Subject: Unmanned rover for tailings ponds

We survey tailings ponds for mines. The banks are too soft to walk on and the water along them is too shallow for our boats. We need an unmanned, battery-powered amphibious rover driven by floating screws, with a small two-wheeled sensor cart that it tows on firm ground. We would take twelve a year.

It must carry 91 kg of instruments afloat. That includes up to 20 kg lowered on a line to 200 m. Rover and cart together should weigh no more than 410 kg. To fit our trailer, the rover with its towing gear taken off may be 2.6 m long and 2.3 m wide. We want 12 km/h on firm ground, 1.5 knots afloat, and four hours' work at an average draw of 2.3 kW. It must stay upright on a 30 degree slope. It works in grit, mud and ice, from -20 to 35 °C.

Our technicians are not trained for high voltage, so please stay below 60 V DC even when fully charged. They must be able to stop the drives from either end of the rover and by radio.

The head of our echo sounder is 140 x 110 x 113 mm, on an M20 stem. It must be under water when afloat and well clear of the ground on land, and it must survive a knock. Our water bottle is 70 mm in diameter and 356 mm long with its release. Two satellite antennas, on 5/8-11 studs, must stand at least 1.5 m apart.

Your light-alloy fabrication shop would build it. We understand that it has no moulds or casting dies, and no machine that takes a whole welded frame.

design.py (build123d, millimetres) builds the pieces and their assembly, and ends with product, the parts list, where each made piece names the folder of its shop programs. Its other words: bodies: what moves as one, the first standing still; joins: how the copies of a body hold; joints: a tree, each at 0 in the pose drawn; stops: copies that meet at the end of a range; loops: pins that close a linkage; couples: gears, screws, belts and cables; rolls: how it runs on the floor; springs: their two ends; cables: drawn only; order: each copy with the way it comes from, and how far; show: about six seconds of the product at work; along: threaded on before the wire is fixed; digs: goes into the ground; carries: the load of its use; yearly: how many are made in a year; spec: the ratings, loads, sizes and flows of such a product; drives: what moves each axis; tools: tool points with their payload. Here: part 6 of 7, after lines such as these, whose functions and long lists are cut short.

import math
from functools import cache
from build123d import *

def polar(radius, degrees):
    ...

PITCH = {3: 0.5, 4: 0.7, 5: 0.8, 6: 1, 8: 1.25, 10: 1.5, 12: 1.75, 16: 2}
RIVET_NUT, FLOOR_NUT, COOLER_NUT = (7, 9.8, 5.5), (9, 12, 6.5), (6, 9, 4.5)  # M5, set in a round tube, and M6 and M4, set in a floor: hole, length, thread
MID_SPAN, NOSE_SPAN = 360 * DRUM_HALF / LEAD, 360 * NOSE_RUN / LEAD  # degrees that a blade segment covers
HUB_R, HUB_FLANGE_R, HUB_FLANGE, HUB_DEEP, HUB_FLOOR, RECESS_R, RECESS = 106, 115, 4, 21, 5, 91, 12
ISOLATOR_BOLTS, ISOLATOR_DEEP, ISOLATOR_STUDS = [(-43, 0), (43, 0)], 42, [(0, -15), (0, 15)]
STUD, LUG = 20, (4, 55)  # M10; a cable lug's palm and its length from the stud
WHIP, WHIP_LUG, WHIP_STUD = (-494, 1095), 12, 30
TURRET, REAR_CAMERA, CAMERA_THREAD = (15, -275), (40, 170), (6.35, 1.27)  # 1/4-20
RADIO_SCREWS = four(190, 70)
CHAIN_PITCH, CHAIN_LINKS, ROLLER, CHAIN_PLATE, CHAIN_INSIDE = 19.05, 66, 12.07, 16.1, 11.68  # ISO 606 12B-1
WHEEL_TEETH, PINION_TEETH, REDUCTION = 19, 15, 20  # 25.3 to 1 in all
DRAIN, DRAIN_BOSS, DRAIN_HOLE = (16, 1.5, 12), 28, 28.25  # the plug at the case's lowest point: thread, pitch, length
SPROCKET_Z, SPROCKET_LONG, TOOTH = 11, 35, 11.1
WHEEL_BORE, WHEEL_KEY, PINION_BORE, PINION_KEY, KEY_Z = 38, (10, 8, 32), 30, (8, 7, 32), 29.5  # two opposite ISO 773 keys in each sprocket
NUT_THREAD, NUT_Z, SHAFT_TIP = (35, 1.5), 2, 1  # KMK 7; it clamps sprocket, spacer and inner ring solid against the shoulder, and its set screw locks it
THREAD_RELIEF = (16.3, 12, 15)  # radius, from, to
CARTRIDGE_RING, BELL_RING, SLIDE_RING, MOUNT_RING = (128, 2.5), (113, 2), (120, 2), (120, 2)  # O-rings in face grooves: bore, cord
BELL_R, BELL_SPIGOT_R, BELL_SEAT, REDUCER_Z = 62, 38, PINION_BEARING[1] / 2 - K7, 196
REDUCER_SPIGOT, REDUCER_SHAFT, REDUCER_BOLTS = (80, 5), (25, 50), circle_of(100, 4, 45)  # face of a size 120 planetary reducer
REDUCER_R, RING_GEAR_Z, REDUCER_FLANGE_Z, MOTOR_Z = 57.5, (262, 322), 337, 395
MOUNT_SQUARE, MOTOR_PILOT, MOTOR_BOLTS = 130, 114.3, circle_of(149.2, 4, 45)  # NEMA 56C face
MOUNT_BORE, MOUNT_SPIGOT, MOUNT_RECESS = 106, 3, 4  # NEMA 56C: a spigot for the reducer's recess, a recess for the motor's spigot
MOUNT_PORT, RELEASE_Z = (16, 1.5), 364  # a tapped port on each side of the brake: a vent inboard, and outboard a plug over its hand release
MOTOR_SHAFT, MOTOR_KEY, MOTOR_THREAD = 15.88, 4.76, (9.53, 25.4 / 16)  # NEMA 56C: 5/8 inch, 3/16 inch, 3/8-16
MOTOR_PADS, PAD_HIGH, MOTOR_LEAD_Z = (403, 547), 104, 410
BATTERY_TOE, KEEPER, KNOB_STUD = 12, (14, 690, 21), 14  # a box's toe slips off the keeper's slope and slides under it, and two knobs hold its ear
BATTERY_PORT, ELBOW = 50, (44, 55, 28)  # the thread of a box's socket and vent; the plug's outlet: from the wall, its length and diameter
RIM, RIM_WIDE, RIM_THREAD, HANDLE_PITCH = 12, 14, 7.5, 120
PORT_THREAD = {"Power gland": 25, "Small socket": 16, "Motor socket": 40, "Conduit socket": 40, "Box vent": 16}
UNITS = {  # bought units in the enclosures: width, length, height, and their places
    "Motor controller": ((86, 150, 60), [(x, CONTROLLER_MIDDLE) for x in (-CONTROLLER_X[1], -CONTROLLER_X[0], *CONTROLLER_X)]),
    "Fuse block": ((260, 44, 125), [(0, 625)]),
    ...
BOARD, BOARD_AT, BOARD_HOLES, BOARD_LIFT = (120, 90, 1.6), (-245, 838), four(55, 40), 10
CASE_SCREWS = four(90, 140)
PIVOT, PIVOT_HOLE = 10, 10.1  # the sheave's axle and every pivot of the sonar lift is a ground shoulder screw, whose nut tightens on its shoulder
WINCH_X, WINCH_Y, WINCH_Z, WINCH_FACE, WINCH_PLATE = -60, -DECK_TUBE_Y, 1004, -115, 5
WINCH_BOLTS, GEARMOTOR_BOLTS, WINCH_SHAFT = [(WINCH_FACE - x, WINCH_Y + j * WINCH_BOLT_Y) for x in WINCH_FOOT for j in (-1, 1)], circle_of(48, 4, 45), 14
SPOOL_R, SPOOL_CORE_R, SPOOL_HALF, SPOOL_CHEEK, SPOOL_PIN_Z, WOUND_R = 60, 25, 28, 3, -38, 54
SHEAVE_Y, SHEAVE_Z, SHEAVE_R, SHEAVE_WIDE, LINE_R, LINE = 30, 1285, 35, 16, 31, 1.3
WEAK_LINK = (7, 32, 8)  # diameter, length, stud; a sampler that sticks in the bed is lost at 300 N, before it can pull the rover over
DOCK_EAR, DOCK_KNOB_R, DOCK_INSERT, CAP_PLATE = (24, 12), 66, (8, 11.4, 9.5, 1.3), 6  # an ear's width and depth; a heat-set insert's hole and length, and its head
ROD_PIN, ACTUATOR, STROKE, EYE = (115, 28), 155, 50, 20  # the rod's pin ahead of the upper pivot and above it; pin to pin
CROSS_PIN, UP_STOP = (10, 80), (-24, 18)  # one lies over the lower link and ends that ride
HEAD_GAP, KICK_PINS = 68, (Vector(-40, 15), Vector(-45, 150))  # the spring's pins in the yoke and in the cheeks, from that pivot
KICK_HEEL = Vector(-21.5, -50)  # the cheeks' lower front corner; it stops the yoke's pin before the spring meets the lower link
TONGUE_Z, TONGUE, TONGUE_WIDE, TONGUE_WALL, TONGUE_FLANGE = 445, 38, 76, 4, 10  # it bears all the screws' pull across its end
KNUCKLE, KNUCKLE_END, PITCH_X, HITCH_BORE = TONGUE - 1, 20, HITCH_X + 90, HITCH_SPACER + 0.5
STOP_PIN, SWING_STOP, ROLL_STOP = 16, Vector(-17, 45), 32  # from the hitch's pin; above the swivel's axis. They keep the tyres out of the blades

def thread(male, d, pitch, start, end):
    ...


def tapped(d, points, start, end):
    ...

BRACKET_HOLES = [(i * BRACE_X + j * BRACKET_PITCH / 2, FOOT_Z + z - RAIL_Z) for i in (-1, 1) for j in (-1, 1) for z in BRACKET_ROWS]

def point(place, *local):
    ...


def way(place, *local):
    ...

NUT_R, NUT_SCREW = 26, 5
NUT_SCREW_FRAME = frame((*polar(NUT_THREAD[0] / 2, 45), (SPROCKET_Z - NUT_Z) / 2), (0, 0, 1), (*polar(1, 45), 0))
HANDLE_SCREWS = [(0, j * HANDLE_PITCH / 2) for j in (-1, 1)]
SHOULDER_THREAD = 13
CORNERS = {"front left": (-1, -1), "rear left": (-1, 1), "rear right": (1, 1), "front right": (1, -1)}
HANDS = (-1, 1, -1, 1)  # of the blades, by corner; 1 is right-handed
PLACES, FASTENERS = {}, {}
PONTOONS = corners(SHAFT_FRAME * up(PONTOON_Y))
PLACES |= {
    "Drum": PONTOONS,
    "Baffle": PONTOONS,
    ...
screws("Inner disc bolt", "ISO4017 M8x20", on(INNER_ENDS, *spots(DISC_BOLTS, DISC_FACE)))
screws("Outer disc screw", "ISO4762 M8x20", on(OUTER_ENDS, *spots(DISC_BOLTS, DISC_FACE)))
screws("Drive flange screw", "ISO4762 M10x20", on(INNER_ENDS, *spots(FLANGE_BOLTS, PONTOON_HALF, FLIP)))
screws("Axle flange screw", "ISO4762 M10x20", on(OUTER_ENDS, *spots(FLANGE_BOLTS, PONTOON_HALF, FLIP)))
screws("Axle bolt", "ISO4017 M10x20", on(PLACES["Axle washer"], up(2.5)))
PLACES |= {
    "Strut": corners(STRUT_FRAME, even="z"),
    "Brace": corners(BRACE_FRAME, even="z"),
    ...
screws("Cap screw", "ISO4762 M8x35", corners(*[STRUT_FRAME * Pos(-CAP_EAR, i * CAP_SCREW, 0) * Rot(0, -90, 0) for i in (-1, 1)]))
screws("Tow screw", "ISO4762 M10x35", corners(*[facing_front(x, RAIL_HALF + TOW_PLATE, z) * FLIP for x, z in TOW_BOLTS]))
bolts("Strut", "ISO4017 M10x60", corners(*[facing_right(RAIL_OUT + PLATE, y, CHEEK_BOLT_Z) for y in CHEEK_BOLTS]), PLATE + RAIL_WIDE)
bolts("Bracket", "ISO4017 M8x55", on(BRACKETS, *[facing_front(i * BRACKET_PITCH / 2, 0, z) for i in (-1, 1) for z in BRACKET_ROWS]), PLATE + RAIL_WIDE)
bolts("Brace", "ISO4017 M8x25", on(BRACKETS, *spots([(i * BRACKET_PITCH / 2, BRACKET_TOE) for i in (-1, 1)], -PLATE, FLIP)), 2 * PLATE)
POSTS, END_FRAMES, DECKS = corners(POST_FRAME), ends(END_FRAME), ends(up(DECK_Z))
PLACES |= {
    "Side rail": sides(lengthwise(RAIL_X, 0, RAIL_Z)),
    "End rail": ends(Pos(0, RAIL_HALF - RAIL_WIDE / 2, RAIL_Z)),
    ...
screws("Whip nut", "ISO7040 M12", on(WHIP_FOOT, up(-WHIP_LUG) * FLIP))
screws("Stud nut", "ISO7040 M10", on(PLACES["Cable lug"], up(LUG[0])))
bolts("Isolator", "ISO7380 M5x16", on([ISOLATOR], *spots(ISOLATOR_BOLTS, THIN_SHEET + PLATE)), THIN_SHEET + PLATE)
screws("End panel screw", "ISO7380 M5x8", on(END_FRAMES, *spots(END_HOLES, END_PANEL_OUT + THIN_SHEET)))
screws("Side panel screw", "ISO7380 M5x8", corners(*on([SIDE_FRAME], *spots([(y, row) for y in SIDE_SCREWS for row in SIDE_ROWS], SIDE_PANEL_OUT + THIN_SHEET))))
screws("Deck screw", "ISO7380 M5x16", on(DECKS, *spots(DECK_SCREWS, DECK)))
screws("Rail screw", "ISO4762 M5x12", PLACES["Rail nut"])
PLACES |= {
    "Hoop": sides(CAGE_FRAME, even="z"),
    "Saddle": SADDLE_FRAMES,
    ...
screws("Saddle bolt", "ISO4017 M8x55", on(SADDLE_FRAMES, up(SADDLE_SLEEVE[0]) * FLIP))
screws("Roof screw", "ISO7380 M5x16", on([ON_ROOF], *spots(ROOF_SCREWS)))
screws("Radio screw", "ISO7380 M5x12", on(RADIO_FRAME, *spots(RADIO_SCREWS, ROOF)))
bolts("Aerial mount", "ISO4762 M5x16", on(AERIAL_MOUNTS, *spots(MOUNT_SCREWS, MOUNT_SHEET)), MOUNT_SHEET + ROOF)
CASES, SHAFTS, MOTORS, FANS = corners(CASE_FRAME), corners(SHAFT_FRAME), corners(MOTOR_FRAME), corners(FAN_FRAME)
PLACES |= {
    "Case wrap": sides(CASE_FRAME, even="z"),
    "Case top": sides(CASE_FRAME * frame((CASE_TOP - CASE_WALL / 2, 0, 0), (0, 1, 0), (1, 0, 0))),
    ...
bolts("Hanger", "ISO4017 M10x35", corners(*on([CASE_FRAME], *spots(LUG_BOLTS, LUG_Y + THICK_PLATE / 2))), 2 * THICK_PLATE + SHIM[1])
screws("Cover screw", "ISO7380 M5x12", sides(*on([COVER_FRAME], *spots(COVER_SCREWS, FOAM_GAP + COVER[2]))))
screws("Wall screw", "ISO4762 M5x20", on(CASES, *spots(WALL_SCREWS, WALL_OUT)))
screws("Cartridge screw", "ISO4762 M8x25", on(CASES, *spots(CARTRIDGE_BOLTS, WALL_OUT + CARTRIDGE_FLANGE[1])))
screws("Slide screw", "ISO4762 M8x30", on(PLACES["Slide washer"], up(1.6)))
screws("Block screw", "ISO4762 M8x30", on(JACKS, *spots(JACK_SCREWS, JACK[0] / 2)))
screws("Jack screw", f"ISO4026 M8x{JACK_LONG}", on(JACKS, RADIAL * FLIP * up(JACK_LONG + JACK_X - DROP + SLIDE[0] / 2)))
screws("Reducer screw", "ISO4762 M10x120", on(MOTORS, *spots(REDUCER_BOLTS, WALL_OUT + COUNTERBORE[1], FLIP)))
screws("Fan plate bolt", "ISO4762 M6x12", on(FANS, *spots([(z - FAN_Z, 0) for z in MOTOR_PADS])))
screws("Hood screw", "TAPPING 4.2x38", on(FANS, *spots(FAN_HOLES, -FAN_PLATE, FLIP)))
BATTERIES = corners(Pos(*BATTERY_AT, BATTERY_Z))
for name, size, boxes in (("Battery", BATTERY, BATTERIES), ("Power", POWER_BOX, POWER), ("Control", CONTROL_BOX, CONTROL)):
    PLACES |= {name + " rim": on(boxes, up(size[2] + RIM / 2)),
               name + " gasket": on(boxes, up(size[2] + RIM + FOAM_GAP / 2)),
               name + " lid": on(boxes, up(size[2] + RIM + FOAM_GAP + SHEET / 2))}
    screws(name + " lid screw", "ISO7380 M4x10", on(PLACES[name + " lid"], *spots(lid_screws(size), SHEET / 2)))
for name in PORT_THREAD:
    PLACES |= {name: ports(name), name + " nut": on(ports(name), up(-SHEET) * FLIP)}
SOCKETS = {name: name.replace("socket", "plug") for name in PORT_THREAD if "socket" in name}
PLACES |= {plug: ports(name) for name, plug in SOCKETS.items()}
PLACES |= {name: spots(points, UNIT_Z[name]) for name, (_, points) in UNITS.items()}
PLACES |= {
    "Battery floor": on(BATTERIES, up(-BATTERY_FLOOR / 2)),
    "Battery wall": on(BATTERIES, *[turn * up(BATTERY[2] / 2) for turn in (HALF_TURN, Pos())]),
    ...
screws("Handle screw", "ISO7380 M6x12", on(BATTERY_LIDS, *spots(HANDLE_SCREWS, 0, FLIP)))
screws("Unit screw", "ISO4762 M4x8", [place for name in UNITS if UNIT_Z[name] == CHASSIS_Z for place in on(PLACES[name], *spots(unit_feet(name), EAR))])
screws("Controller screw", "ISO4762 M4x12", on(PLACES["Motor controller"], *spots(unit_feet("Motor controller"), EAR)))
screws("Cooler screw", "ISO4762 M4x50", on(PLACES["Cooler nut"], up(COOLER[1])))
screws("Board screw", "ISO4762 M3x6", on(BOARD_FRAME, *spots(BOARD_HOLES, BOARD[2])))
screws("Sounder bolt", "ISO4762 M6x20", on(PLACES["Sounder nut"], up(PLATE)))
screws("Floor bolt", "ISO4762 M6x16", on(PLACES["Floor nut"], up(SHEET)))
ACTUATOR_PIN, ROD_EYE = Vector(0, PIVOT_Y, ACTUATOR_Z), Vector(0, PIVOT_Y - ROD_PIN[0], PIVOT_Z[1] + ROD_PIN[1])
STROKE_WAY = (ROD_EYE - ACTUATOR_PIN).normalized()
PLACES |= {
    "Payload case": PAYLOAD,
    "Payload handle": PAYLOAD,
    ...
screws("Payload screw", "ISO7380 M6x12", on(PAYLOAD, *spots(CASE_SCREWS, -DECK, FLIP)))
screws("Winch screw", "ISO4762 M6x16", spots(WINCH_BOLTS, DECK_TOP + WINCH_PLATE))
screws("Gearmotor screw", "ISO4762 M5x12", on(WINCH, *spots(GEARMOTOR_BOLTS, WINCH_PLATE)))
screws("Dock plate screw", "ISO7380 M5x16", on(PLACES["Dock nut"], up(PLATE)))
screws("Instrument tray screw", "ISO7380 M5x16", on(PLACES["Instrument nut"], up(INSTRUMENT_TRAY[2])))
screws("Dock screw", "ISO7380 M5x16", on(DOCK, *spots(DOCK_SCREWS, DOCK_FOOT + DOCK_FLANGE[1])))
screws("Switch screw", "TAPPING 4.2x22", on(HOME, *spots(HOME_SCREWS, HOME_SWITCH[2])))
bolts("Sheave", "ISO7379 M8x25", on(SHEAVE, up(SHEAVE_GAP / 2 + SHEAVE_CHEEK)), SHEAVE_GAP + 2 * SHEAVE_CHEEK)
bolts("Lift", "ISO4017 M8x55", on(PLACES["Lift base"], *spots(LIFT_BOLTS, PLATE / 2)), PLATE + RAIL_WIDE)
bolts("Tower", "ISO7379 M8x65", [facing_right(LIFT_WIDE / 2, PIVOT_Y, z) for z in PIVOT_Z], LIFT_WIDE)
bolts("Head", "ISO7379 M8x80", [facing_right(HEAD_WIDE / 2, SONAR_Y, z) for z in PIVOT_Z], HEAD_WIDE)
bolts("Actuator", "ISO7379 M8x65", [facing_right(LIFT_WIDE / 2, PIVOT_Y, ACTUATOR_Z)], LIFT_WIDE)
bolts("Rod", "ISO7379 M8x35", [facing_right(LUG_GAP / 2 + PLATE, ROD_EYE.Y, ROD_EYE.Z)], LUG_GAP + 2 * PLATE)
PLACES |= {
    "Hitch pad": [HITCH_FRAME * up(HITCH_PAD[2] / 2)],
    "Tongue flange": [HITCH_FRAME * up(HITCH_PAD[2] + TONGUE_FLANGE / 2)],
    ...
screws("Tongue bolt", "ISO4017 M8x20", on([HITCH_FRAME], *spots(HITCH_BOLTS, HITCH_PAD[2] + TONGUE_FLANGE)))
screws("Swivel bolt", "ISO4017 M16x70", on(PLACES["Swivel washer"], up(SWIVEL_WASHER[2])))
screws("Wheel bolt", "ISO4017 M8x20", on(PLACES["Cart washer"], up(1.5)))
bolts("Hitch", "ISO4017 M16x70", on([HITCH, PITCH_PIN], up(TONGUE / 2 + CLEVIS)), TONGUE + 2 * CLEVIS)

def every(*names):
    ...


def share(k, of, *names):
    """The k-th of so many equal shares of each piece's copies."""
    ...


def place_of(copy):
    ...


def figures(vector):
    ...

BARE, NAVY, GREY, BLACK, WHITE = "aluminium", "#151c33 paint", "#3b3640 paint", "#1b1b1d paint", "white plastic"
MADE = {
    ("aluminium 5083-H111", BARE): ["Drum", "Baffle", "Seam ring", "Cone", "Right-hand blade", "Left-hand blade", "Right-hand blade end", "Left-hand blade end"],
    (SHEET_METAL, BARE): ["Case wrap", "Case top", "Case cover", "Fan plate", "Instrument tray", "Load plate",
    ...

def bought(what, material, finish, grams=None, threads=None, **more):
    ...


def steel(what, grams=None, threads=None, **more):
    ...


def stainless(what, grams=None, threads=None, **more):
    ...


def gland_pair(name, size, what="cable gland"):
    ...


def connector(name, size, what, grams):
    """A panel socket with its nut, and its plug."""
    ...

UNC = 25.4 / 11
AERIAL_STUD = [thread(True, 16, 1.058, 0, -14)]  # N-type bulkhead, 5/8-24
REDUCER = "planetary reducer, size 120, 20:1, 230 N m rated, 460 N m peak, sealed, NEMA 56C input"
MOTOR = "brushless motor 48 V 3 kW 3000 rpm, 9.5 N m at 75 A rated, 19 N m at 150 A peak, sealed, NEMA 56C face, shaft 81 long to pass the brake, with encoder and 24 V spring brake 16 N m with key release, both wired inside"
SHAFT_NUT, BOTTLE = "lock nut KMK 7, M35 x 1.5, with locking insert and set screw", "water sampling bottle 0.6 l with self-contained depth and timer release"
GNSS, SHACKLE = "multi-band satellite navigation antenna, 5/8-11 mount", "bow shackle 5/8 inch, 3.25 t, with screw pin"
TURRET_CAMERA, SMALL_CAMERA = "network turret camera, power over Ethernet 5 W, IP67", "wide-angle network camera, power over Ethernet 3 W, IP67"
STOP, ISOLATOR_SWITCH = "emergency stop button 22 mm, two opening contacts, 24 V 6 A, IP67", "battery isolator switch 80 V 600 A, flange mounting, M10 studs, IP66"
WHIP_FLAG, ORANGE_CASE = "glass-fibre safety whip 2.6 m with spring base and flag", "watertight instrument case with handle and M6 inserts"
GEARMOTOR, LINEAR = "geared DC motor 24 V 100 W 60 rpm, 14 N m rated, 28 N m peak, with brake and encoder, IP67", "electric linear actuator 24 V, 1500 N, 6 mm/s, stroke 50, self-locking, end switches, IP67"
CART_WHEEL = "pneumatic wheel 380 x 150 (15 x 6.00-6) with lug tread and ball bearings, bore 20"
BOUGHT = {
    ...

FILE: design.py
    **{name: stainless(f"knurled blind rivet nut M{d}, reduced head, grip 0.5 to 3", threads=tapped(d, [(0, 0)], threaded - long, -long))
       for d, (_, long, threaded), names in ((5, RIVET_NUT, ("Deck nut", "Roof nut", "Dock nut", "Rail nut", "Instrument nut")), (6, FLOOR_NUT, ("Floor nut", "Sounder nut")), (4, COOLER_NUT, ("Cooler nut",))) for name in names},
    "Stop button": bought(STOP, "PA6", "#d8361c plastic", 35),
    "Stop contacts": bought(STOP, "PA6", "black plastic", 45),
    "Isolator knob": bought(ISOLATOR_SWITCH, "PA6", "#c0281e plastic", 60),
    "Isolator": bought(ISOLATOR_SWITCH, "PA6", "black plastic", 420, [thread(True, 10, PITCH[10], (x, y, -ISOLATOR_DEEP), (x, y, -ISOLATOR_DEEP - STUD)) for x, y in ISOLATOR_STUDS]),
    "Cable lug": bought("crimp cable lug 70 mm2, M10, with insulating boot", "copper", "#b3261e rubber", 45),
    "Whip spring": bought(WHIP_FLAG, "steel", "#2a8c96 paint", 380, [thread(True, 12, PITCH[12], 0, -WHIP_STUD)]),
    "Whip": bought(WHIP_FLAG, "glass fibre", "#e6c619 plastic", 420),
    "Flag": bought(WHIP_FLAG, "fabric", "#f0641e plastic", 25),
    "Tall aerial": bought("900 MHz glass-fibre aerial, 8 dBi, N-type", "glass fibre", WHITE, 420, AERIAL_STUD),
    "Short aerial": bought("2.4 GHz glass-fibre aerial, 6 dBi, N-type", "glass fibre", WHITE, 150, AERIAL_STUD),
    "Stub aerial": bought("mobile data aerial, 5 dBi, N-type", "ASA", WHITE, 280, AERIAL_STUD),
    "Aerial nut": stainless("bulkhead nut 5/8-24", threads=[thread(False, 16, 1.058, 0, 5)]),
    "Navigation antenna": bought(GNSS, "ASA", "#f0c010 plastic", 380, [thread(False, 16, UNC, 0, 22)]),
    "Navigation bumper": bought(GNSS, "TPE", "black plastic", 40),
    "Navigation radome": bought(GNSS, "ASA", WHITE, 60),
    "Navigation bolt": stainless("hexagon bolt 5/8-11 x 7/8", threads=[thread(True, 16, UNC, 0, -22)]),
    "Turret camera": bought(TURRET_CAMERA, "aluminium", "white paint", 620, [thread(False, *CAMERA_THREAD, 0, 12)]),
    "Turret lens": bought(TURRET_CAMERA, "glass", "black plastic", 20),
    "Small camera": bought(SMALL_CAMERA, "aluminium", "white paint", 220, [thread(False, *CAMERA_THREAD, 0, 12)]),
    "Small lens": bought(SMALL_CAMERA, "glass", "black plastic", 8),
    "Camera screw": stainless("button head screw 1/4-20 x 1/2", threads=[thread(True, *CAMERA_THREAD, 0, -12.7)]),
    "Radio": bought("radio unit 24 V 40 W: 900 MHz control and stop link, 2.4 GHz video, modem, satellite receiver and camera switch, IP67", "aluminium", "#c9c7c2 paint", 3200, tapped(5, RADIO_SCREWS, 0, -12)),
    "Cartridge ring": {"bought": "ORING {}x{}".format(*CARTRIDGE_RING)},
    "Bell ring": {"bought": "ORING {}x{}".format(*BELL_RING)},
    "Slide ring": {"bought": "ORING {}x{}".format(*SLIDE_RING)},
    "Mount ring": {"bought": "ORING {}x{}".format(*MOUNT_RING)},
    **{name: steel("spherical roller bearing 22208 E C3, 40 x 80 x 23", grams) for name, grams in (("Main bearing outer", 160), ("Main bearing inner", 370))},
    "Bore clip": bought("internal circlip DIN 472 80 x 2.5", "spring steel", "blackened steel", flexible=True),
    "Shaft seal": bought("rotary shaft seal 50 x 72 x 8 AS, NBR", "rubber NBR", "black rubber", 30),
    "Wheel key": steel("parallel key ISO 773 A 10 x 8 x 32"),
    "Pinion key": steel("parallel key ISO 773 A 8 x 7 x 32"),
    "Chain wheel": steel(f"sprocket 12B-1, {WHEEL_TEETH} hardened teeth, bore {WHEEL_BORE} with two keyways"),
    "Chain pinion": steel(f"sprocket 12B-1, {PINION_TEETH} hardened teeth, bore {PINION_BORE} with two keyways"),
    "Chain": steel(f"roller chain ISO 606 12B-1, {CHAIN_LINKS} links", 1450),  # runs in chain grease, renewed through the cover: the rover carries no oil
    "Slide washer": stainless("ISO7089 M8"),
    "Jack nut": stainless("ISO4032 M8"),
    "Shaft nut": steel(SHAFT_NUT, threads=[thread(False, *NUT_THREAD, 0, SPROCKET_Z - NUT_Z), thread(False, NUT_SCREW, PITCH[NUT_SCREW], *[figures(point(NUT_SCREW_FRAME, 0, 0, z)) for z in (0, 8.5)])]),
    "Nut set screw": steel(SHAFT_NUT, threads=[thread(True, NUT_SCREW, PITCH[NUT_SCREW], 8, 0)]),
    **dict.fromkeys(("Roller bearing inner", "Roller bearing outer"), steel("cylindrical roller bearing NJ 206 E C3, 30 x 62 x 16, packed with grease", 100)),
    **dict.fromkeys(("Pinion bearing inner", "Pinion bearing outer"), steel("ball bearing 6206-2RS C3, 30 x 62 x 16", 100)),
    "Circlip": bought("external circlip DIN 471 30 x 1.5", "spring steel", "blackened steel", flexible=True),
    "Reducer case": bought(REDUCER, "aluminium", BARE, 2100, tapped(10, REDUCER_BOLTS, REDUCER_Z, REDUCER_Z + 20)),
    "Reducer ring gear": bought(REDUCER, "steel", "blackened steel", 1200),
    "Reducer output": steel(REDUCER, 2200),
    "Reducer input": steel(REDUCER, 1100),
    "Motor front bell": bought(MOTOR, "aluminium", BARE, 1000, [thread(False, *MOTOR_THREAD, (x, y, MOTOR_Z), (x, y, MOTOR_Z + 21)) for x, y in MOTOR_BOLTS]
                               + [thread(False, 6, 1, (i * PAD_HIGH, 0, MOTOR_PADS[0]), (i * (PAD_HIGH - 14), 0, MOTOR_PADS[0])) for i in (-1, 1)]),
    "Motor rear bell": bought(MOTOR, "aluminium", BARE, 1000, [thread(False, 6, 1, (i * PAD_HIGH, 0, MOTOR_PADS[1]), (i * (PAD_HIGH - 14), 0, MOTOR_PADS[1])) for i in (-1, 1)]),
    "Motor stator": bought(MOTOR, "aluminium", BLACK, 4300),
    "Motor rotor": steel(MOTOR, 2400),
    "Motor brake": steel(MOTOR, 1100),
    "Motor encoder": bought(MOTOR, "PA6", "black plastic", 40),
    "Motor screw": stainless("socket cap screw 3/8-16 x 3 1/2", threads=[thread(True, *MOTOR_THREAD, -57, -88.9)]),
    "Fan": bought("fan 120 x 25, 24 V 6 W, IP68", "PBT-GF30", "black plastic", 180),
    "Cooler fan": bought("fan 92 x 38, 24 V 12 W, 3 m3/min, IP68, with finger guard", "PBT-GF30", "black plastic", 240),
    **gland_pair("Power gland", 25), **gland_pair("Case vent", 16, "pressure vent"), **gland_pair("Box vent", 16, "pressure vent"), **gland_pair("Battery vent", BATTERY_PORT, "pressure vent"),
    **connector("Battery", BATTERY_PORT, "size M58, two poles 60 V 150 A, interlock and five signal pins", (170, 260)),
    **connector("Motor", 40, "size M40, three poles 60 V 75 A, 150 A for ten seconds, and twelve signal pins", (130, 190)),
    **connector("Small", 16, "up to twelve poles, 60 V 16 A", (15, 25)),
    **connector("Conduit", 40, "eight poles 60 V 10 A and a network insert", (90, 120)),
    "Cell pack": bought("lithium polymer battery pack 14S 51.8 V 44.5 Ah, 100 A rated, 180 A for 30 s, with protection board on CAN, paralleling switch, thermistors and slow 100 A fuse", "PVC", "#2456a6 plastic", 14000),
    "Battery handle": bought("bow handle, 120 centres, M6", "PA6-GF30", "black plastic", threads=tapped(6, HANDLE_SCREWS, 0, 13)),
    **dict.fromkeys(("Battery knob", "Dock knob"), bought("star knob 28 with M6 x 14 stud and locking patch", "PA6", "black plastic", 12, [thread(True, 6, 1, 0, -KNOB_STUD)])),
    "Motor controller": bought("brushless motor controller 80 V, 80 A rated, 200 A peak, cooled through its base, CAN, with brake and two fan outputs", "aluminium", BLACK, 900),
    "Fuse block": bought("battery bus 80 V 600 A, four inputs with slow 100 A fuses, slow 400 A main fuse, CAN junction for the four packs, shunt with CAN monitor and covered terminals", "PA6", "black plastic", 1000),
    "Contactor": bought("sealed contactor 600 A 100 V, coil 24 V 2 W, with precharge and mirror contact", "PA6", "black plastic", 620),
    "Safety relay": bought("two-channel safety relay 24 V 2.5 W with cross-fault detection, monitored manual reset, three force-guided contacts 6 A, on its rail", "PA6", "#e6c619 plastic", 220),
    "Motor bus": bought("fused distribution block 80 V 600 A, four slow 100 A ways and two 15 A ways, covered", "PA6", "black plastic", 600),
    "Converter": bought("isolated converter 36-75 V to 24 V 300 W", "aluminium", BARE, 400),
    "Computer": bought("fanless computer 24 V 30 W with autopilot, inertial unit, two CAN ports and network switch", "aluminium", BLACK, 1100),
    "Payload driver": bought("two-channel DC motor driver 24 V 10 A, CAN, with brake output and home input", "aluminium", BLACK, 350),
    "Shunt regulator": bought("shunt regulator for 24 V, clamps at 26.5 V, with 100 W braking resistor and thermal cut-out", "aluminium", BARE, 300),
    "Board standoff": bought("hexagon standoff M3 x 10, male and female", "brass", "brass", threads=[thread(True, 3, 0.5, 0, -3.5), thread(False, 3, 0.5, BOARD_LIFT, 3.5)]),
    "Sounder": bought("echo sounder 33 and 200 kHz, 24 V 12 W, IP67", "PC", "#c9c7c2 plastic", 2600),
    "Payload case": bought(ORANGE_CASE, "PP", "#f0502a plastic", 1900, tapped(6, CASE_SCREWS, 0, 13)),
    "Payload handle": bought(ORANGE_CASE, "PP", "#e0b030 plastic", 30),
    "Winch motor": bought(GEARMOTOR, "steel", BLACK, 2600, tapped(5, GEARMOTOR_BOLTS, 0, -12)),
    "Winch shaft": steel(GEARMOTOR, 130),
    "Spool pin": stainless("grooved pin ISO 8740 5 x 36"),
    "Wound line": bought("braided polyethylene line 1.3 mm, 205 m, breaks at 170 kg", "HDPE", WHITE, 220),
    "Sampler": bought(BOTTLE, "stainless steel 304", "stainless steel", 1600),
    "Sampler release": bought(BOTTLE, "stainless steel 304", "stainless steel", 250, tapped(5, [(0, 0)], 0, -WEAK_LINK[2] - 2)),
    "Weak link": stainless("breakaway swivel with line hook and M5 stud, shear pin 300 N", 10, [thread(True, 5, PITCH[5], 0, -WEAK_LINK[2])]),
    "Dock insert": bought("knurled heat-set insert M6 x 12.7, headed", "brass", "brass", threads=tapped(6, [(0, 0)], DOCK_INSERT[3], -DOCK_INSERT[1])),
    "Home switch": bought("inductive proximity switch 24 V, factor 1, range 12 mm on all metals, IP68", "PBT-GF30", "black plastic", 40),
    **dict.fromkeys(("Link bush", "Yoke bush"), bought("flanged plain bush 10 x 12 x 7", "acetal (POM)", "dark grey plastic")),
    "Eye spacer": stainless("spacer sleeve 10.5 x 16 x 16"),
    "Head spacer": stainless("spacer sleeve 10.5 x 16 x 7.5"),
    "Actuator": bought(LINEAR, "aluminium", BARE, 800),
    "Actuator rod": stainless(LINEAR, 120),
    "Transducer": bought("echo sounder transducer 33 and 200 kHz with M20 stem", "PVC", "black plastic", 2900, [thread(True, 20, 1.5, 0, 22)]),
    "Transducer nut": stainless("thin nut M20 x 1.5", threads=[thread(False, 20, 1.5, 0, 6)]),
    "Wheel sleeve": steel(CART_WHEEL, 350),
    "Wheel rim": bought(CART_WHEEL, "steel", "light grey paint", 900),
    "Tyre": bought(CART_WHEEL, "rubber", "black rubber", 2300),
    "Hitch spacer": stainless("spacer sleeve 16.5 x 25 x 38"),
    "Swivel washer": stainless("thick washer DIN 7349 M16"),
    "Cart washer": stainless("large washer 8.4 x 30 x 1.5"),
}
OWN_THREADS = {"Hub": [thread(False, 10, 1, -RECESS, -RECESS - HUB_FLOOR)], "Screw shaft": [thread(True, *NUT_THREAD, SHAFT_TIP, THREAD_RELIEF[1])],
               "Drain boss": [thread(False, *DRAIN[:2], 0, -DRAIN[2])],
               "Motor mount": [thread(False, *MOUNT_PORT, *[(0, j * across / 2, RELEASE_Z - REDUCER_FLANGE_Z) for across in (MOUNT_SQUARE, MOUNT_BORE)]) for j in (-1, 1)]}
PIECES = {name: {"folder": name.lower().replace(" ", "_").replace("-", "_"), "material": material, "finish": finish} for (material, finish), names in MADE.items() for name in names}
PIECES |= {name: PIECES[name] | {"threads": threads} for name, threads in OWN_THREADS.items()}
SEALING = ("Wall screw", "Cartridge screw", "Floor bolt", "Handle screw")  # their holes lead into a sealed room; the O-ring under each head is not drawn


def as_sold(name, designation):
    standard, size = designation.split()
    d, *long = (float(figure) for figure in size.lstrip("M").split("x"))
    if standard == "ISO7379":
        return stainless(f"shoulder screw {PIVOT} x {long[0]:g}, M{d:g}", threads=[thread(True, d, PITCH[d], -long[0], -long[0] - SHOULDER_THREAD)])
    if name in SEALING:
        head = "cap" if standard == "ISO4762" else "button head"
        return stainless(f"self-sealing {head} screw M{d:g} x {long[0]:g}, nitrile O-ring under the head", threads=[thread(True, d, PITCH[d], 0, -long[0])])
    return stainless(designation)


PIECES |= BOUGHT | {name: as_sold(name, designation) for name, designation in FASTENERS.items()}

# ==== Bodies and joins

HULL = ("Drum", "Baffle", "Seam ring", "Cone", "Hub", "Test plug")
SCREW = (*HULL, "End disc", "Stub axle", "End bearing inner", "Axle washer", "Axle bolt", "Inner disc bolt", "Outer disc screw", "Drive flange screw", "Axle flange screw",
         "Screw shaft", "Main bearing inner", "Bearing spacer", "Wheel key", "Chain wheel", "Shaft nut", "Nut set screw")
PINION = ("Pinion shaft", "Pinion key", "Chain pinion", "Circlip", "Pinion bearing inner", "Roller bearing inner", "Reducer output")
CART_FRAME = ("Cart nose", "Swivel boss", "Roll stop", "Cart rail", "Cart crossbar", "Cart post", "Cart deck", "Cart fork", "Cart axle")


def its_blades(k, *kinds):
    return share(k // 2, 2, *[("Right-hand " if HANDS[k] > 0 else "Left-hand ") + kind for kind in kinds])


BODIES = {"frame": every("Side rail")}
for k, corner in enumerate(CORNERS):
    BODIES |= {corner + " screw": share(k, 4, *SCREW) + its_blades(k, "blade", "blade end"),
               corner + " pinion": share(k, 4, *PINION),
               corner + " rotor": share(k, 4, "Motor rotor", "Reducer input"),
               corner + " shackle": share(k, 4, "Shackle", "Shackle pin")}
BODIES |= {
    "spool": every("Spool", "Wound line", "Spool pin", "Winch shaft"),
    "sheave": every("Sheave"),
    "sampler": every("Sampler", "Sampler release", "Weak link"),
    "lower link": share(0, 2, "Lift link", "Link bush"),
    "upper link": share(1, 2, "Lift link", "Link bush") + every("Rod lug"),
    "sonar head": every("Sonar cheek", "Head spacer", "Head bolt", "Head nut") + ["Cross pin-3"],
    "sonar yoke": every("Sonar yoke", "Sonar plate", "Sonar cushion", "Transducer", "Transducer nut", "Yoke bush") + ["Cross pin-2"],
    "actuator": every("Actuator"),
    "actuator rod": every("Actuator rod", "Rod bolt", "Rod nut"),
    "knuckle": every("Hitch knuckle"),
    "drawbar": every("Drawbar", "Drawbar eye", "Drawbar cap", "Swivel block", "Swivel washer", "Swivel bolt") + ["Hitch spacer-2", "Hitch spacer-3", "Hitch bolt-2", "Hitch nut-2"],
    "cart": every(*CART_FRAME, "Wheel sleeve", "Cart washer", "Wheel bolt"),
    "front cart wheel": share(0, 2, "Wheel rim", "Tyre"),
    "rear cart wheel": share(1, 2, "Wheel rim", "Tyre"),
}


def joined(kind, name, *hosts):
    """Each copy of a piece with the nearest copy of each host."""
    def nearest(k, host):
        gap = lambda j: (round((PLACES[name][k].position - PLACES[host][j].position).length), abs((k + 0.5) / len(PLACES[name]) - (j + 0.5) / len(PLACES[host])))
        return every(host)[min(range(len(PLACES[host])), key=gap)]
    return [[copy, nearest(k, host), kind] for host in hosts for k, copy in enumerate(every(name))]


def all_joined(kind, copies, hosts):
    return [[copy, host, kind] for copy in copies for host in hosts]

WELDS = {
    "Baffle": ["Drum"], "Seam ring": ["Drum"], "Cone": ["Seam ring", "Hub"], "Right-hand blade": ["Drum", "Seam ring"], "Left-hand blade": ["Drum", "Seam ring"],
    "Right-hand blade end": ["Cone"], "Left-hand blade end": ["Cone"],
    "Strut": ["Bearing block", "Brace", "Strut foot", "Strut gusset"], "Strut foot": ["Strut cheek", "Strut gusset", "Tow plate"], "Tow plate": ["Tow lug", "Strut cheek"], "Brace": ["Brace foot"],
    "Side rail": ["Front crossmember", "Rear crossmember"], "Stringer": ["End rail"], "Bay floor": ["Stringer", "Side rail"], "Cooler duct": ["Bay floor"], "Battery tray": ["Front crossmember", "Rear crossmember"],
    **dict.fromkeys(("Right-hand post", "Left-hand post"), ["Side rail", "End rail", "Upper side rail", "Upper end rail"]),
    "Hanger": ["Side rail", "Upper side rail", "Hanger web", "Hanger tie"], "Hanger web": ["Side rail"], "Winch lug": ["Deck tube"], "Battery keeper": ["Battery tray"], "Tray boss": ["Battery tray"],
    "Whip lug": ["Side rail"], "Large rail sleeve": ["Side rail"],
    "Stay": ["Saddle", "Hoop"], "Diagonal": ["Saddle", "Hoop"], "Antenna pad": ["Knee bar"], "Antenna ear": ["Knee bar", "Antenna pad"],
    "Case top": ["Case wrap"], "Case ring": ["Case wrap", "Case top"], "Case lug": ["Case ring"], "Cover frame": ["Case wrap"], "Hitch pad": ["Case wrap"], "Drain boss": ["Case wrap"],
    "Battery wall": ["Battery floor", "Battery rim"], "Power tub": ["Power rim", "Power chassis"], "Control tub": ["Control rim", "Control chassis"],
    "Lift tower": ["Lift base"], "Rod lug": ["Lift link"], "Sonar yoke": ["Sonar plate"], "Tongue": ["Tongue flange"], "Clevis plate": ["Tongue"],
    "Drawbar": ["Drawbar cap", "Swivel block"], "Drawbar eye": ["Drawbar"], "Cart nose": ["Swivel boss", "Roll stop"], "Cart fork": ["Cart axle"],
    "Tow sleeve": ["End rail"], "Bay rail": ["Front crossmember", "Rear crossmember"],
}
JOINS = [join for name, hosts in WELDS.items() for join in joined("weld", name, *hosts)]
for copies, hosts in ((every("End rail"), every("Side rail")), (every("Upper end rail", "Deck tube"), every("Upper side rail")),
                      (["Stringer-1", "Stringer-4"], every("Front crossmember")), (["Stringer-2", "Stringer-3"], every("Rear crossmember")),
                      (every("Knee bar", "Roof bar", "Sheave bar"), every("Hoop")), (every("Sheave cheek"), every("Sheave bar", "Line keeper") + ["Roof bar-2"]),
                      (["Cross pin-1"], every("Lift tower")), (["Cross pin-2"], every("Sonar yoke")), (["Cross pin-3"], every("Sonar cheek")), (every("Swing stop"), every("Clevis plate")),
                      (every("Roof wing"), every("Roof bar")), (every("Cart nose"), every("Cart crossbar")[::2]),
                      (every("Small rail sleeve")[2 * len(BRACKET_HOLES):], every("Front crossmember")), (every("Hitch pad"), share(1, 2, "Case ring")), (every("Cart fork"), share(0, 2, "Cart crossbar")), (every("Cart deck"), share(1, 2, "Cart rail"))):
    JOINS += all_joined("weld", copies, hosts)
for k in range(2):
    lower, upper = share(k, 2, "Side strip")[::2], share(k, 2, "Side strip")[1::2]
    for copies, hosts in ((lower, share(k, 2, "Side rail")), (upper, share(k, 2, "Upper side rail")),
                          (share(k, 2, "End strip"), share(k, 2, "Upper end rail")),
                          (every("Small rail sleeve")[k * len(BRACKET_HOLES):][:len(BRACKET_HOLES)], share(k, 2, "End rail")), (share(k, 2, "Saddle sleeve"), share(k, 2, "Upper side rail")),
                          (share(k, 2, "Saddle")[1::2] + share(k, 2, "Roof wing"), share(k, 2, "Hoop")),
                          (share(k, 2, "Cart crossbar"), share(k, 2, "Cart rail")), (every("Cart post")[k::2], every("Cart rail")[k::2])):
        JOINS += all_joined("weld", copies, hosts)
JOINS += [[*share(k, 4, "Battery wall"), "weld"] for k in range(4)]
for tab in every("Panel tab"):
    JOINS += [[tab, min(every("Right-hand post", "Left-hand post"), key=lambda post: (place_of(post).position - place_of(tab).position).length), "weld"]]
JOINS += joined("crimp", "Dock nut", "Bay rail") + joined("crimp", "Instrument nut", "Bay rail") + joined("crimp", "Rail nut", "Upper side rail")
JOINS += [["Load plate-1", "Front deck-1", "glue"], ["Load plate-2", "Rear deck-1", "glue"]]
JOINS += [join for name in ("Floor nut", "Sounder nut", "Cooler nut") for join in joined("crimp", name, "Bay floor")]
JOINS += joined("crimp", "Roof nut", "Roof bar") + [join for k in range(2) for first, tube in enumerate(("Deck tube", "Upper end rail"))
                                                    for join in all_joined("crimp", share(k, 2, "Deck nut")[first::2], share(k, 2, tube))]
JOINS += joined("clamp", "Bearing cap", "Bearing housing") + joined("press", "End bearing inner", "Stub axle")
for name, host in (("Main bearing outer", "Cartridge"), ("Shaft seal", "Cartridge"), ("Main bearing inner", "Screw shaft"), ("Dowel", "Case ring"),
                   *[(name, "Bearing housing") for name in ("End bearing outer", "End seal", "Bearing plug")],
                   *[(f"{kind} bearing {ring}", host) for kind in ("Pinion", "Roller") for ring, host in (("outer", "Bell housing"), ("inner", "Pinion shaft"))]):
    JOINS += [join for k in range(4) for join in all_joined("press", share(k, 4, name), share(k, 4, host))]
JOINS += joined("press", "Link bush", "Lift link") + joined("press", "Yoke bush", "Sonar yoke") + joined("press", "Spool pin", "Spool") + joined("press", "Dock insert", "Dock")
JOINS += joined("linked", "Wound line", "Spool") + joined("glue", "Battery pad", "Battery floor") + joined("glue", "Heat sink", "Power tub")
for k in range(4):  # the cushions are self-adhesive; the pack is shut in between them, and lifts out
    first, second = share(k, 4, "Battery wall")
    JOINS += [[cushion, host, "glue"] for cushion, host in zip(share(k, 4, "Pack cushion"), [first] * 3 + [second] * 3 + share(k, 4, "Battery lid") * 2)]

# ==== Joints and drives

ALONG, ACROSS, UPWARD = [0, 1, 0], [1, 0, 0], [0, 0, 1]
LINE_OUT, LIFT_SWING = 200000, 33.7
KICK = round(180 + math.degrees(math.acos((CROSS_PIN[0] / 2 - KICK_HEEL.X) / KICK_PINS[0].length) - math.atan2(KICK_PINS[0].Y, KICK_PINS[0].X)), 1)  # where the yoke's pin meets the cheeks' heels
CART_SWING = round(math.degrees(math.atan2(-SWING_STOP.X, SWING_STOP.Y) + math.acos((KNUCKLE + STOP_PIN) / 2 / SWING_STOP.length)), 1)
CART_PITCH, CART_ROLL = 60, round(math.degrees(math.acos((TONGUE + STOP_PIN) / 2 / ROLL_STOP)), 1)
PAY_OUT = round(math.radians(WOUND_R), 3)  # a degree, on the full spool; it falls as the line runs out
SCREW_RATED, SCREW_PEAK, SCREW_SPEED = 210, 400, 720  # 9.5 N m x 25.3 x 0.88; 3040 rpm on 51.8 V gives 120 rpm, or 14.5 km/h on 640 tips; to spare the hulls, the controllers never give more than the rated torque


def hinge(name, parent, body, copy, axis, **more):
    return {"name": name, "type": "hinge", "on": parent, "moves": body, "at": figures(place_of(copy).position), "axis": axis, **more}


JOINTS, COUPLES, DRIVES = [], [], []
for k, corner in enumerate(CORNERS):
    screw, pinion, rotor = (f"{corner} {part}" for part in ("screw", "pinion", "rotor"))
    JOINTS += [hinge(body, "frame", body, f"{piece}-{k + 1}", ALONG) for body, piece in ((screw, "Drum"), (pinion, "Pinion shaft"), (rotor, "Motor rotor"))]
    JOINTS += [hinge(corner + " shackle", "frame", corner + " shackle", f"Shackle pin-{k + 1}", ACROSS, slack=True)]  # its pin is seized with wire, which is not drawn
    COUPLES += [{"follows": pinion, "drive": screw, "between": share(k, 4, "Chain pinion", "Chain wheel"), "belt": f"Chain-{k + 1}"},
                {"follows": rotor, "drive": pinion, "ratio": REDUCTION, "between": share(k, 4, "Reducer input", "Reducer output"), "unit": True}]
    DRIVES += [{"joint": screw, "by": share(k, 4, "Motor stator", "Motor rotor"), "rated": SCREW_RATED, "peak": SCREW_PEAK, "speed": SCREW_SPEED, "brake": True}]
JOINTS += [
    hinge("winch", "frame", "spool", "Spool-1", ACROSS),  # the line's range bounds it: the home switch slows it to a creep, and it stops when the sampler seats and the current rises; the driver holds the pull to 250 N at any radius
    hinge("sheave", "frame", "sheave", "Sheave-1", ACROSS),
    {"name": "line", "type": "cord", "on": "frame", "moves": "sampler", "at": [WINCH_X, SHEAVE_Y + LINE_R, SHEAVE_Z], "axis": [0, 0, -1], "range": [0, LINE_OUT]},
    hinge("actuator swing", "frame", "actuator", "Actuator-1", ACROSS, range=[0, 25]),
    {"name": "sonar lift", "type": "slide", "on": "actuator", "moves": "actuator rod", "at": figures(ROD_EYE), "axis": figures(STROKE_WAY), "range": [0, STROKE]},
    hinge("upper link", "frame", "upper link", "Tower bolt-2", ACROSS, range=[0, LIFT_SWING]),
    hinge("lower link", "frame", "lower link", "Tower bolt-1", ACROSS, range=[0, LIFT_SWING]),
    hinge("sonar head", "upper link", "sonar head", "Head bolt-2", ACROSS, range=[-LIFT_SWING, 0]),
    hinge("sonar kick", "sonar head", "sonar yoke", "Head bolt-1", ACROSS, range=[0, KICK], after={"sonar lift": STROKE}),
    hinge("hitch", "frame", "knuckle", "Hitch spacer-1", UPWARD, range=[-CART_SWING, CART_SWING], holds_by="load"),
    hinge("cart pitch", "knuckle", "drawbar", "Hitch spacer-2", ALONG, range=[-CART_PITCH, CART_PITCH], holds_by="load"),  # the ground moves these three
    hinge("cart roll", "drawbar", "cart", "Hitch spacer-3", ACROSS, range=[-CART_ROLL, CART_ROLL], holds_by="load"),
    hinge("front cart wheel", "cart", "front cart wheel", "Tyre-1", ALONG),
    hinge("rear cart wheel", "cart", "rear cart wheel", "Tyre-2", ALONG),
]
COUPLES += [{"follows": "line", "drive": "winch", "ratio": -PAY_OUT, "drum": "Spool-1"}]
DRIVES += [{"joint": "winch", "by": every("Winch motor", "Winch shaft"), "rated": 14, "peak": 28, "speed": 360, "brake": True},
           {"joint": "sonar lift", "by": every("Actuator", "Actuator rod"), "rated": 1500, "peak": 1500, "speed": 6, "brake": True}]  # its screw locks itself; no separate brake

# ==== Order of assembly

X_WAY, Y_WAY, BACK = (1, 0, 0), (0, 1, 0), (0, 0, -1)


def put(copies, towards=None, travel=100):
    return [{"put": copies, "from": figures(towards), "travel": travel} if towards else {"put": copies}]


def fit(copies, travel=100, local=UPWARD):
    """Each copy comes along a direction of its own frame; those that come the same way share a step."""
    steps = {}
    for copy in copies:
        steps.setdefault(tuple(figures(way(place_of(copy), *local))), []).append(copy)
    return [step for towards, together in steps.items() for step in put(together, towards, travel)]


def thread_in(copies, *moves):
    """For a way in that bends: the moves from the place outward."""
    return [{"put": copies, "path": [figures(move) for move in moves]}]


def lower_in(copies, travel, high):
    """Each copy is lowered in front of its place, and goes on along its own axis."""
    return [bent for step in fit(copies) for bent in thread_in(step["put"], [travel * part for part in step["from"]], (0, 0, high))]


def bolt_up(name, travel=100, k=0, of=1):
    return fit(share(k, of, name + " bolt"), travel) + fit(share(k, of, name + " nut"), 30)


def group(name, steps, towards, travel=100):
    return [{"group": name, "steps": steps}] + put(["@" + name], towards, travel)


def frame_steps():
    ring = put(["Upper side rail-1"]) + put(every("Upper end rail", "Deck tube"), X_WAY) + put(["Upper side rail-2"], X_WAY)
    steps = put(["Side rail-1"]) + put(every("End rail", "Front crossmember", "Rear crossmember"), X_WAY) + put(["Side rail-2"], X_WAY)
    for copies in (every("Stringer", "Bay rail", "Whip lug"), every("Bay floor", "Battery tray"), every("Right-hand post", "Left-hand post", "Hanger"), every("Side strip")[::2]):
        steps += put(copies, UPWARD)
    steps += put(share(0, 2, "Hanger web", "Hanger tie"), (-1, 0, 0)) + put(share(1, 2, "Hanger web", "Hanger tie"), X_WAY) + put(every("Battery keeper"), UPWARD) + put(every("Tray boss"), BACK)
    steps += group("upper rails", ring, UPWARD) + fit(every("End strip", "Panel tab"), 40) + put(share(0, 2, "Side strip")[1::2], X_WAY, 60) + put(share(1, 2, "Side strip")[1::2], (-1, 0, 0), 60)
    steps += fit(every("Large rail sleeve", "Small rail sleeve", "Tow sleeve", "Saddle sleeve"), 50) + put(every("Winch lug"), UPWARD) + put(every("Cooler duct"), BACK)
    steps += fit(every("Deck nut", "Dock nut", "Instrument nut", "Rail nut", "Floor nut", "Sounder nut", "Cooler nut"), 20) + fit(every("Rail screw"), 20)
    return steps + fit(every("Brace bracket"), 100, (0, -1, 0)) + fit(every("Bracket bolt")) + lower_in(every("Bracket nut"), 16, 120)


def case_steps(k):
    mine, outboard = lambda *names: share(k, 2, *names), way(CASES[2 * k], 0, 1, 0) * (2 * k - 1) * math.copysign(1, way(CASES[2 * k], 0, 1, 0).X)
    steps = put(mine("Case wrap")) + fit(mine("Case top")) + fit(mine("Case ring")) + put(mine("Case lug"), -outboard) + fit(mine("Cover frame")) + fit(mine("Drain boss"))
    steps += (fit(every("Hitch pad")) if k else []) + fit(mine("Dowel"), 20) + fit(mine("Drain plug")) + fit(mine("Case vent"), 20) + fit(mine("Case vent nut"), 20)
    steps = group(("left", "right")[k] + " case", steps, outboard) + fit(mine("Hanger shim"), 260, (-1, 0, 0)) + fit(mine("Hanger bolt"), 40)
    for corner in (2 * k, 2 * k + 1):
        lowest, *others = share(corner, 4, "Hanger nut")
        off = way(place_of(lowest), 0, 0, 20)
        steps += thread_in([lowest], off, (0, 0, -300)) + thread_in(others, off, (70 * (1 - 2 * k), 0, 0), (0, 0, 400))
    return steps


def drive_steps(k, corner):
    mine, outward = lambda *names: share(k, 4, *names), Vector(0, CORNERS[corner][1], 0)
    inner, outer = (lambda *names, end=end: [mine(name)[end] for name in names] for end in (0, 1))
    out, inside = (lambda copies, travel=100, sign=sign: put(copies, outward * sign, travel) for sign in (1, -1))
    cartridge = put(mine("Cartridge")) + inside(mine("Main bearing outer", "Main bearing inner")) + inside(mine("Bore clip")) + out(inner("Shaft seal")) + out(outer("Shaft seal"))
    cartridge += inside(mine("Cartridge ring")) + fit(mine("Grease nipple")[:2]) + out(mine("Screw shaft"), 150) + inside(mine("Bearing spacer"))
    pinion = put(mine("Bell housing")) + out(mine("Pinion bearing inner", "Pinion bearing outer"), 120) + out(mine("Pinion shaft"), 200) + inside(mine("Roller bearing inner", "Roller bearing outer"))
    pinion += inside(inner("Bell ring")) + out(outer("Bell ring")) + inside(mine("Slide plate")) + out(mine("Reducer case", "Reducer ring gear", "Reducer output", "Reducer input"))
    pinion += fit(mine("Reducer screw"), 150) + inside(mine("Slide ring"))
    upward = way(FANS[k], *UPWARD)

    def past(copies, travel):
        """Round the reducer they come in from above and below."""
        above = lambda copy: (place_of(copy).position - MOTORS[k].position).dot(upward) > 0
        return [step for side in (-1, 1) for step in thread_in([copy for copy in copies if above(copy) == (side > 0)], outward * travel, upward * side * 200)]

    jack = put(mine("Jack screw")) + put(mine("Jack nut"), upward) + put(mine("Jack block"), upward)
    mount = put(mine("Motor mount")) + inside(inner("Mount ring")) + out(outer("Mount ring")) + fit(mine("Brake plug", "Brake vent"), 30)
    cooling = put(mine("Fan plate")) + fit(mine("Fan")) + fit(mine("Fan hood")) + fit(mine("Hood screw"))
    steps = put(mine("Case wall")) + group(corner + " cartridge", cartridge, outward) + fit(mine("Cartridge screw"), 30) + group(corner + " pinion", pinion, outward)
    steps += past(mine("Slide washer"), 20) + past(mine("Slide screw"), 40) + group(corner + " jack", jack, outward, 30) + fit(mine("Block screw"), 40)
    steps += fit(mine("Wheel key", "Pinion key"), 20, X_WAY) + inside(mine("Chain wheel", "Chain pinion")) + inside(mine("Shaft nut", "Nut set screw", "Circlip"))
    steps = group(corner + " drive", steps + [{"put": mine("Chain"), "in_place": "wound"}], outward) + fit(mine("Wall screw"), 25) + group(corner + " mount", mount, outward)
    steps += out(mine("Motor front bell", "Motor stator", "Motor rear bell", "Motor rotor", "Motor brake", "Motor encoder")) + past(mine("Motor screw"), -95)
    steps += group(corner + " cooling", cooling, upward) + fit(mine("Fan plate bolt"), 120)
    return steps + out(inner("End disc")) + fit(mine("Drive flange screw"))


def pontoon_steps(k, corner):
    mine, outward = lambda *names: share(k, 4, *names), Vector(0, CORNERS[corner][1], 0)
    hull = put(mine("Drum")) + fit(mine("Baffle"), 400) + fit(mine("Seam ring")) + fit(mine("Cone"), 100, BACK) + fit(mine("Hub"))
    hull += fit(its_blades(k, "blade"), 150, X_WAY) + fit(its_blades(k, "blade end"), 150, (*polar(1, HANDS[k] * NOSE_SPAN / 2), 0)) + fit(mine("Test plug"))
    axle = put(mine("End disc")[1:]) + fit(mine("Stub axle")) + fit(mine("Axle flange screw"))
    strut = put(mine("Strut")) + fit(mine("Bearing block"), 60, (-1, 0, 0)) + fit(mine("Strut foot")) + put(mine("Strut cheek"), UPWARD) + put(mine("Strut gusset"), -outward)
    strut += put(mine("Brace"), outward) + put(mine("Brace foot"), UPWARD) + put(mine("Tow plate"), outward) + put(mine("Tow lug"), outward)
    steps = group(corner + " hull", hull, outward)
    for side in (-1, 1):
        steps += thread_in([bolt for bolt in mine("Inner disc bolt") if side * (place_of(bolt).position - PONTOONS[k].position).X > 0], outward * -25, (side * 350, 0, 0))
    steps += group(corner + " axle", axle, outward) + fit(mine("Outer disc screw"), 40)
    steps += group(corner + " housing", put(mine("Bearing housing")) + fit(mine("End seal")[1:]) + fit(mine("End seal")[:1]), outward) + put(mine("End bearing inner", "End bearing outer"), outward)
    steps += fit(mine("Axle washer")) + fit(mine("Axle bolt")) + fit(mine("Bearing plug")) + group(corner + " strut", strut, outward, 200) + fit(mine("Grease nipple")[2:], 20)
    steps += fit(mine("Tow screw"), 50) + bolt_up("Strut", 80, k, 4) + fit(mine("Brace bolt"), 30) + thread_in(mine("Brace nut"), (0, 0, 15), outward * -60, (0, 0, -400))
    return steps + fit(mine("Bearing cap"), 60, (-1, 0, 0)) + fit(mine("Cap screw"), 50)


def lid_steps(name, k=0, of=1):
    return put(share(k, of, name + " gasket"), UPWARD, 15) + put(share(k, of, name + " lid"), UPWARD, 15) + fit(share(k, of, name + " lid screw"), 12)


def enclosure_steps():
    steps = []
    for name, beneath in (("Power", put(every("Heat sink"), BACK)), ("Control", [])):
        steps += group(name.lower() + " enclosure", put(every(name + " tub")) + fit(every(name + " chassis"), 200) + fit(every(name + " rim")) + beneath, UPWARD, 300)
    steps += fit(every("Sounder"), 300) + fit(every("Sounder bolt", "Floor bolt"), 30) + fit(every(*PORT_THREAD), 20)
    steps += put(every("Cooler fan"), Y_WAY, 200) + fit(every("Cooler screw"), 60)
    steps += lower_in(every(*[name + " nut" for name in PORT_THREAD]), 25, 250) + fit(every(*SOCKETS.values()), 120) + fit(every(*UNITS), 250) + fit(every("Unit screw", "Controller screw"), 20)
    return steps + fit(every("Board standoff"), 30) + fit(every("Stop board"), 200) + fit(every("Board screw"), 30) + lid_steps("Power") + lid_steps("Control")


def battery_steps(k, corner):
    mine = lambda *names: share(k, 4, *names)
    lid = put(mine("Battery lid")) + fit(mine("Battery handle")) + fit(mine("Handle screw")) + put(mine("Pack cushion")[6:], BACK)
    steps = put(mine("Battery floor")) + fit(mine("Battery wall")[:1], 200) + fit(mine("Battery wall")[1:], 200) + fit(mine("Battery rim")) + fit(mine("Battery pad"), 200)
    for cushion in mine("Pack cushion")[:6]:
        inward = way(place_of(cushion), *UPWARD)
        steps += thread_in([cushion], inward * math.copysign(RIM_WIDE + 12, inward.dot(BATTERIES[k].position - place_of(cushion).position)), (0, 0, 200))
    steps += fit(mine("Battery socket", "Battery vent")) + fit(mine("Battery socket nut", "Battery vent nut"), 30) + fit(mine("Cell pack"), 200) + fit(mine("Battery gasket"))
    steps += group(corner + " battery lid", lid, UPWARD) + fit(mine("Battery lid screw"))
    slide_in = thread_in([f"@{corner} battery"], way(BATTERIES[k], 1 - BATTERY_TOE, 0, 0), (0, 0, 300))
    return [{"group": corner + " battery", "steps": steps}] + slide_in + fit(mine("Battery knob"), 20) + fit(mine("Battery plug"), 30)


def lift_steps():
    link = lambda k, lugs=(): [*put(share(k, 2, "Lift link")), *lugs, *fit(share(k, 2, "Link bush"))]
    head = put(["Cross pin-3"]) + put(["Sonar cheek-1"], (-1, 0, 0)) + put(["Sonar cheek-2"], X_WAY)
    yoke = put(every("Sonar plate")) + put(every("Sonar yoke"), UPWARD) + put(["Cross pin-2"], X_WAY) + fit(every("Yoke bush")) + put(every("Sonar cushion"), BACK) + put(every("Transducer"), BACK) + fit(every("Transducer nut"))
    steps = put(every("Lift base")) + put(every("Lift tower"), (0, -1, 0)) + put(["Cross pin-1"], X_WAY) + group("lower link", link(0), (0, -1, 0))
    steps += group("upper link", link(1, put(every("Rod lug"), UPWARD)), (0, -1, 0)) + bolt_up("Tower") + group("sonar head", head, (0, -1, 0))
    steps += put(every("Head spacer"), (0, -1, 0)) + group("sonar yoke", yoke, BACK) + bolt_up("Head") + put(every("Kick spring"), (0, -1, 0))
    steps += put(every("Actuator", "Actuator rod"), UPWARD) + put(every("Eye spacer"), UPWARD) + bolt_up("Actuator") + bolt_up("Rod")
    return group("sonar lift", steps, BACK, 300) + fit(every("Lift bolt"), 70) + fit(every("Lift nut"), 30)


def panel_steps():
    deck = put(every("Front deck")) + put(["Load plate-1"], UPWARD) + put(every("Payload case", "Payload handle"), UPWARD) + fit(every("Payload screw"))
    steps = group("front deck", deck, UPWARD) + fit(every("Rear deck")) + put(["Load plate-2"], UPWARD) + fit(every("Deck screw"), 20) + put(every("Winch bracket"), UPWARD) + fit(every("Winch screw"))
    steps += fit(every("Winch motor", "Winch shaft"), 100, BACK) + fit(every("Gearmotor screw"), 30)
    steps += thread_in(every("Spool"), (54, 0, 0), (0, 0, 150)) + put(every("Spool pin"), UPWARD) + [{"put": every("Wound line"), "in_place": "wound"}]
    for k, (name, outside, inside) in enumerate((("Front panel", [], []), ("Rear panel", every("Isolator knob"), every("Isolator")))):
        panel = put(every(name)) + fit(share(k, 2, "Stop button") + outside) + fit(share(k, 2, "Stop contacts") + inside, 100, BACK)
        panel += bolt_up("Isolator", 30) + fit(every("Cable lug"), 30) + fit(every("Stud nut"), 30) if inside else []
        steps += group(name.lower(), panel, way(END_FRAMES[k], *UPWARD))
    steps += fit(every("End panel screw"), 20)
    steps += put(share(0, 2, "Side panel"), (-1, 0, 0), 60) + put(share(1, 2, "Side panel"), X_WAY, 60) + fit(every("Side panel screw"), 15)
    return steps


def cage_steps():
    side = lambda k: put(share(k, 2, "Hoop")) + fit(share(k, 2, "Stay"), 60, (-1, 0, 0)) + fit(share(k, 2, "Diagonal"), 60, (-1, 0, 0)) + fit(share(k, 2, "Saddle"), 60, BACK)
    cage = side(0) + put(every("Knee bar", "Roof bar", "Sheave bar"), X_WAY) + group("right cage side", side(1), X_WAY) + put(every("Antenna pad", "Roof wing"), UPWARD)
    cage += fit(every("Antenna ear"), 60, X_WAY) + put(every("Sheave cheek"), BACK) + put(every("Line keeper"), X_WAY) + put(every("Roof nut"), UPWARD, 20) + put(every("Sheave"), BACK) + bolt_up("Sheave")
    roof = put(every("Roof plate")) + fit(every("Radio"), 100, BACK) + fit(every("Radio screw"))
    roof += fit(every("Turret camera", "Turret lens")) + fit(share(2, 3, "Small camera", "Small lens")) + fit(every("Camera screw")[::3])
    cage += fit(every("Stub aerial")) + fit(every("Aerial nut")[4:]) + fit(every("Small camera")[:2] + every("Small lens")[:2]) + fit(every("Camera screw")[1:3])
    cage += fit(every("Navigation antenna", "Navigation bumper", "Navigation radome")) + fit(every("Navigation bolt"))
    for k in range(4):
        rod = every(("Tall aerial", "Short aerial")[k % 2])[k // 2]
        cage += group(f"aerial {k + 1}", put(share(k, 4, "Aerial mount")) + fit([rod]) + fit([f"Aerial nut-{k + 1}"]), UPWARD)
    cage += bolt_up("Aerial mount") + group("roof", roof, UPWARD, 200) + fit(every("Roof screw"))
    steps = group("cage", cage, UPWARD, 200) + fit(every("Saddle bolt"), 60)
    return steps + fit(every("Whip spring", "Whip", "Flag")) + fit(every("Whip nut"), 30)


def dock_steps():
    dock = put(every("Dock")) + fit(every("Dock insert"), 20) + fit(every("Home switch")) + fit(every("Switch screw"), 30)
    sampler = put(every("Sampler", "Sampler release")) + fit(every("Weak link"))
    steps = fit(every("Dock plate", "Instrument tray")) + fit(every("Dock plate screw", "Instrument tray screw"), 30) + group("dock", dock, UPWARD, 300) + fit(every("Dock screw"), 30)
    return steps + group("sampler", sampler, UPWARD, 300) + fit(every("Dock cap"), 200) + fit(every("Dock knob"), 20)


def cart_steps():
    tongue = put(every("Tongue flange")) + put(every("Tongue"), X_WAY) + put(every("Clevis plate"), X_WAY) + put(every("Swing stop"), UPWARD)
    cart = put(["Cart rail-1"]) + put(share(0, 2, "Cart crossbar"), Y_WAY) + put(["Cart rail-2"], Y_WAY) + put(every("Cart post"), UPWARD) + put(share(1, 2, "Cart rail"), UPWARD)
    cart += put(share(1, 2, "Cart crossbar"), UPWARD) + fit(every("Cart deck")) + put(every("Cart fork"), BACK) + put(every("Cart axle"), Y_WAY, 400)
    for name in ("Cart nose", "Swivel boss", "Roll stop"):
        cart += put(every(name), (-1, 0, 0))
    cart += fit(every("Wheel sleeve", "Wheel rim", "Tyre"), 150) + fit(every("Cart washer")) + fit(every("Wheel bolt")) + put(["Hitch spacer-3"], (-1, 0, 0))
    drawbar = put(every("Drawbar")) + put(every("Swivel block"), X_WAY) + put(every("Drawbar cap"), (-1, 0, 0)) + put(every("Drawbar eye"), UPWARD)
    cart += group("drawbar", drawbar, (-1, 0, 0)) + fit(every("Swivel washer"), 20) + fit(every("Swivel bolt"), 80)
    cart += group("knuckle", put(every("Hitch knuckle")) + fit(every("Hitch spacer")[:2]), (-1, 0, 0)) + bolt_up("Hitch", 100, 1, 2)
    return group("tongue", tongue, X_WAY) + fit(every("Tongue bolt"), 25) + group("cart", cart, X_WAY) + bolt_up("Hitch", 100, 0, 2)


ORDER = frame_steps() + enclosure_steps() + lift_steps() + dock_steps() + panel_steps() + case_steps(0) + case_steps(1)
for make_steps in (drive_steps, pontoon_steps, battery_steps):
    ORDER += [step for k, corner in enumerate(CORNERS) for step in make_steps(k, corner)]
ORDER += fit(every("Cover gasket")) + fit(every("Case cover")) + fit(every("Cover screw"), 20) + fit(every("Shackle"), 100, BACK) + fit(every("Shackle pin"), 70) + cage_steps() + cart_steps()
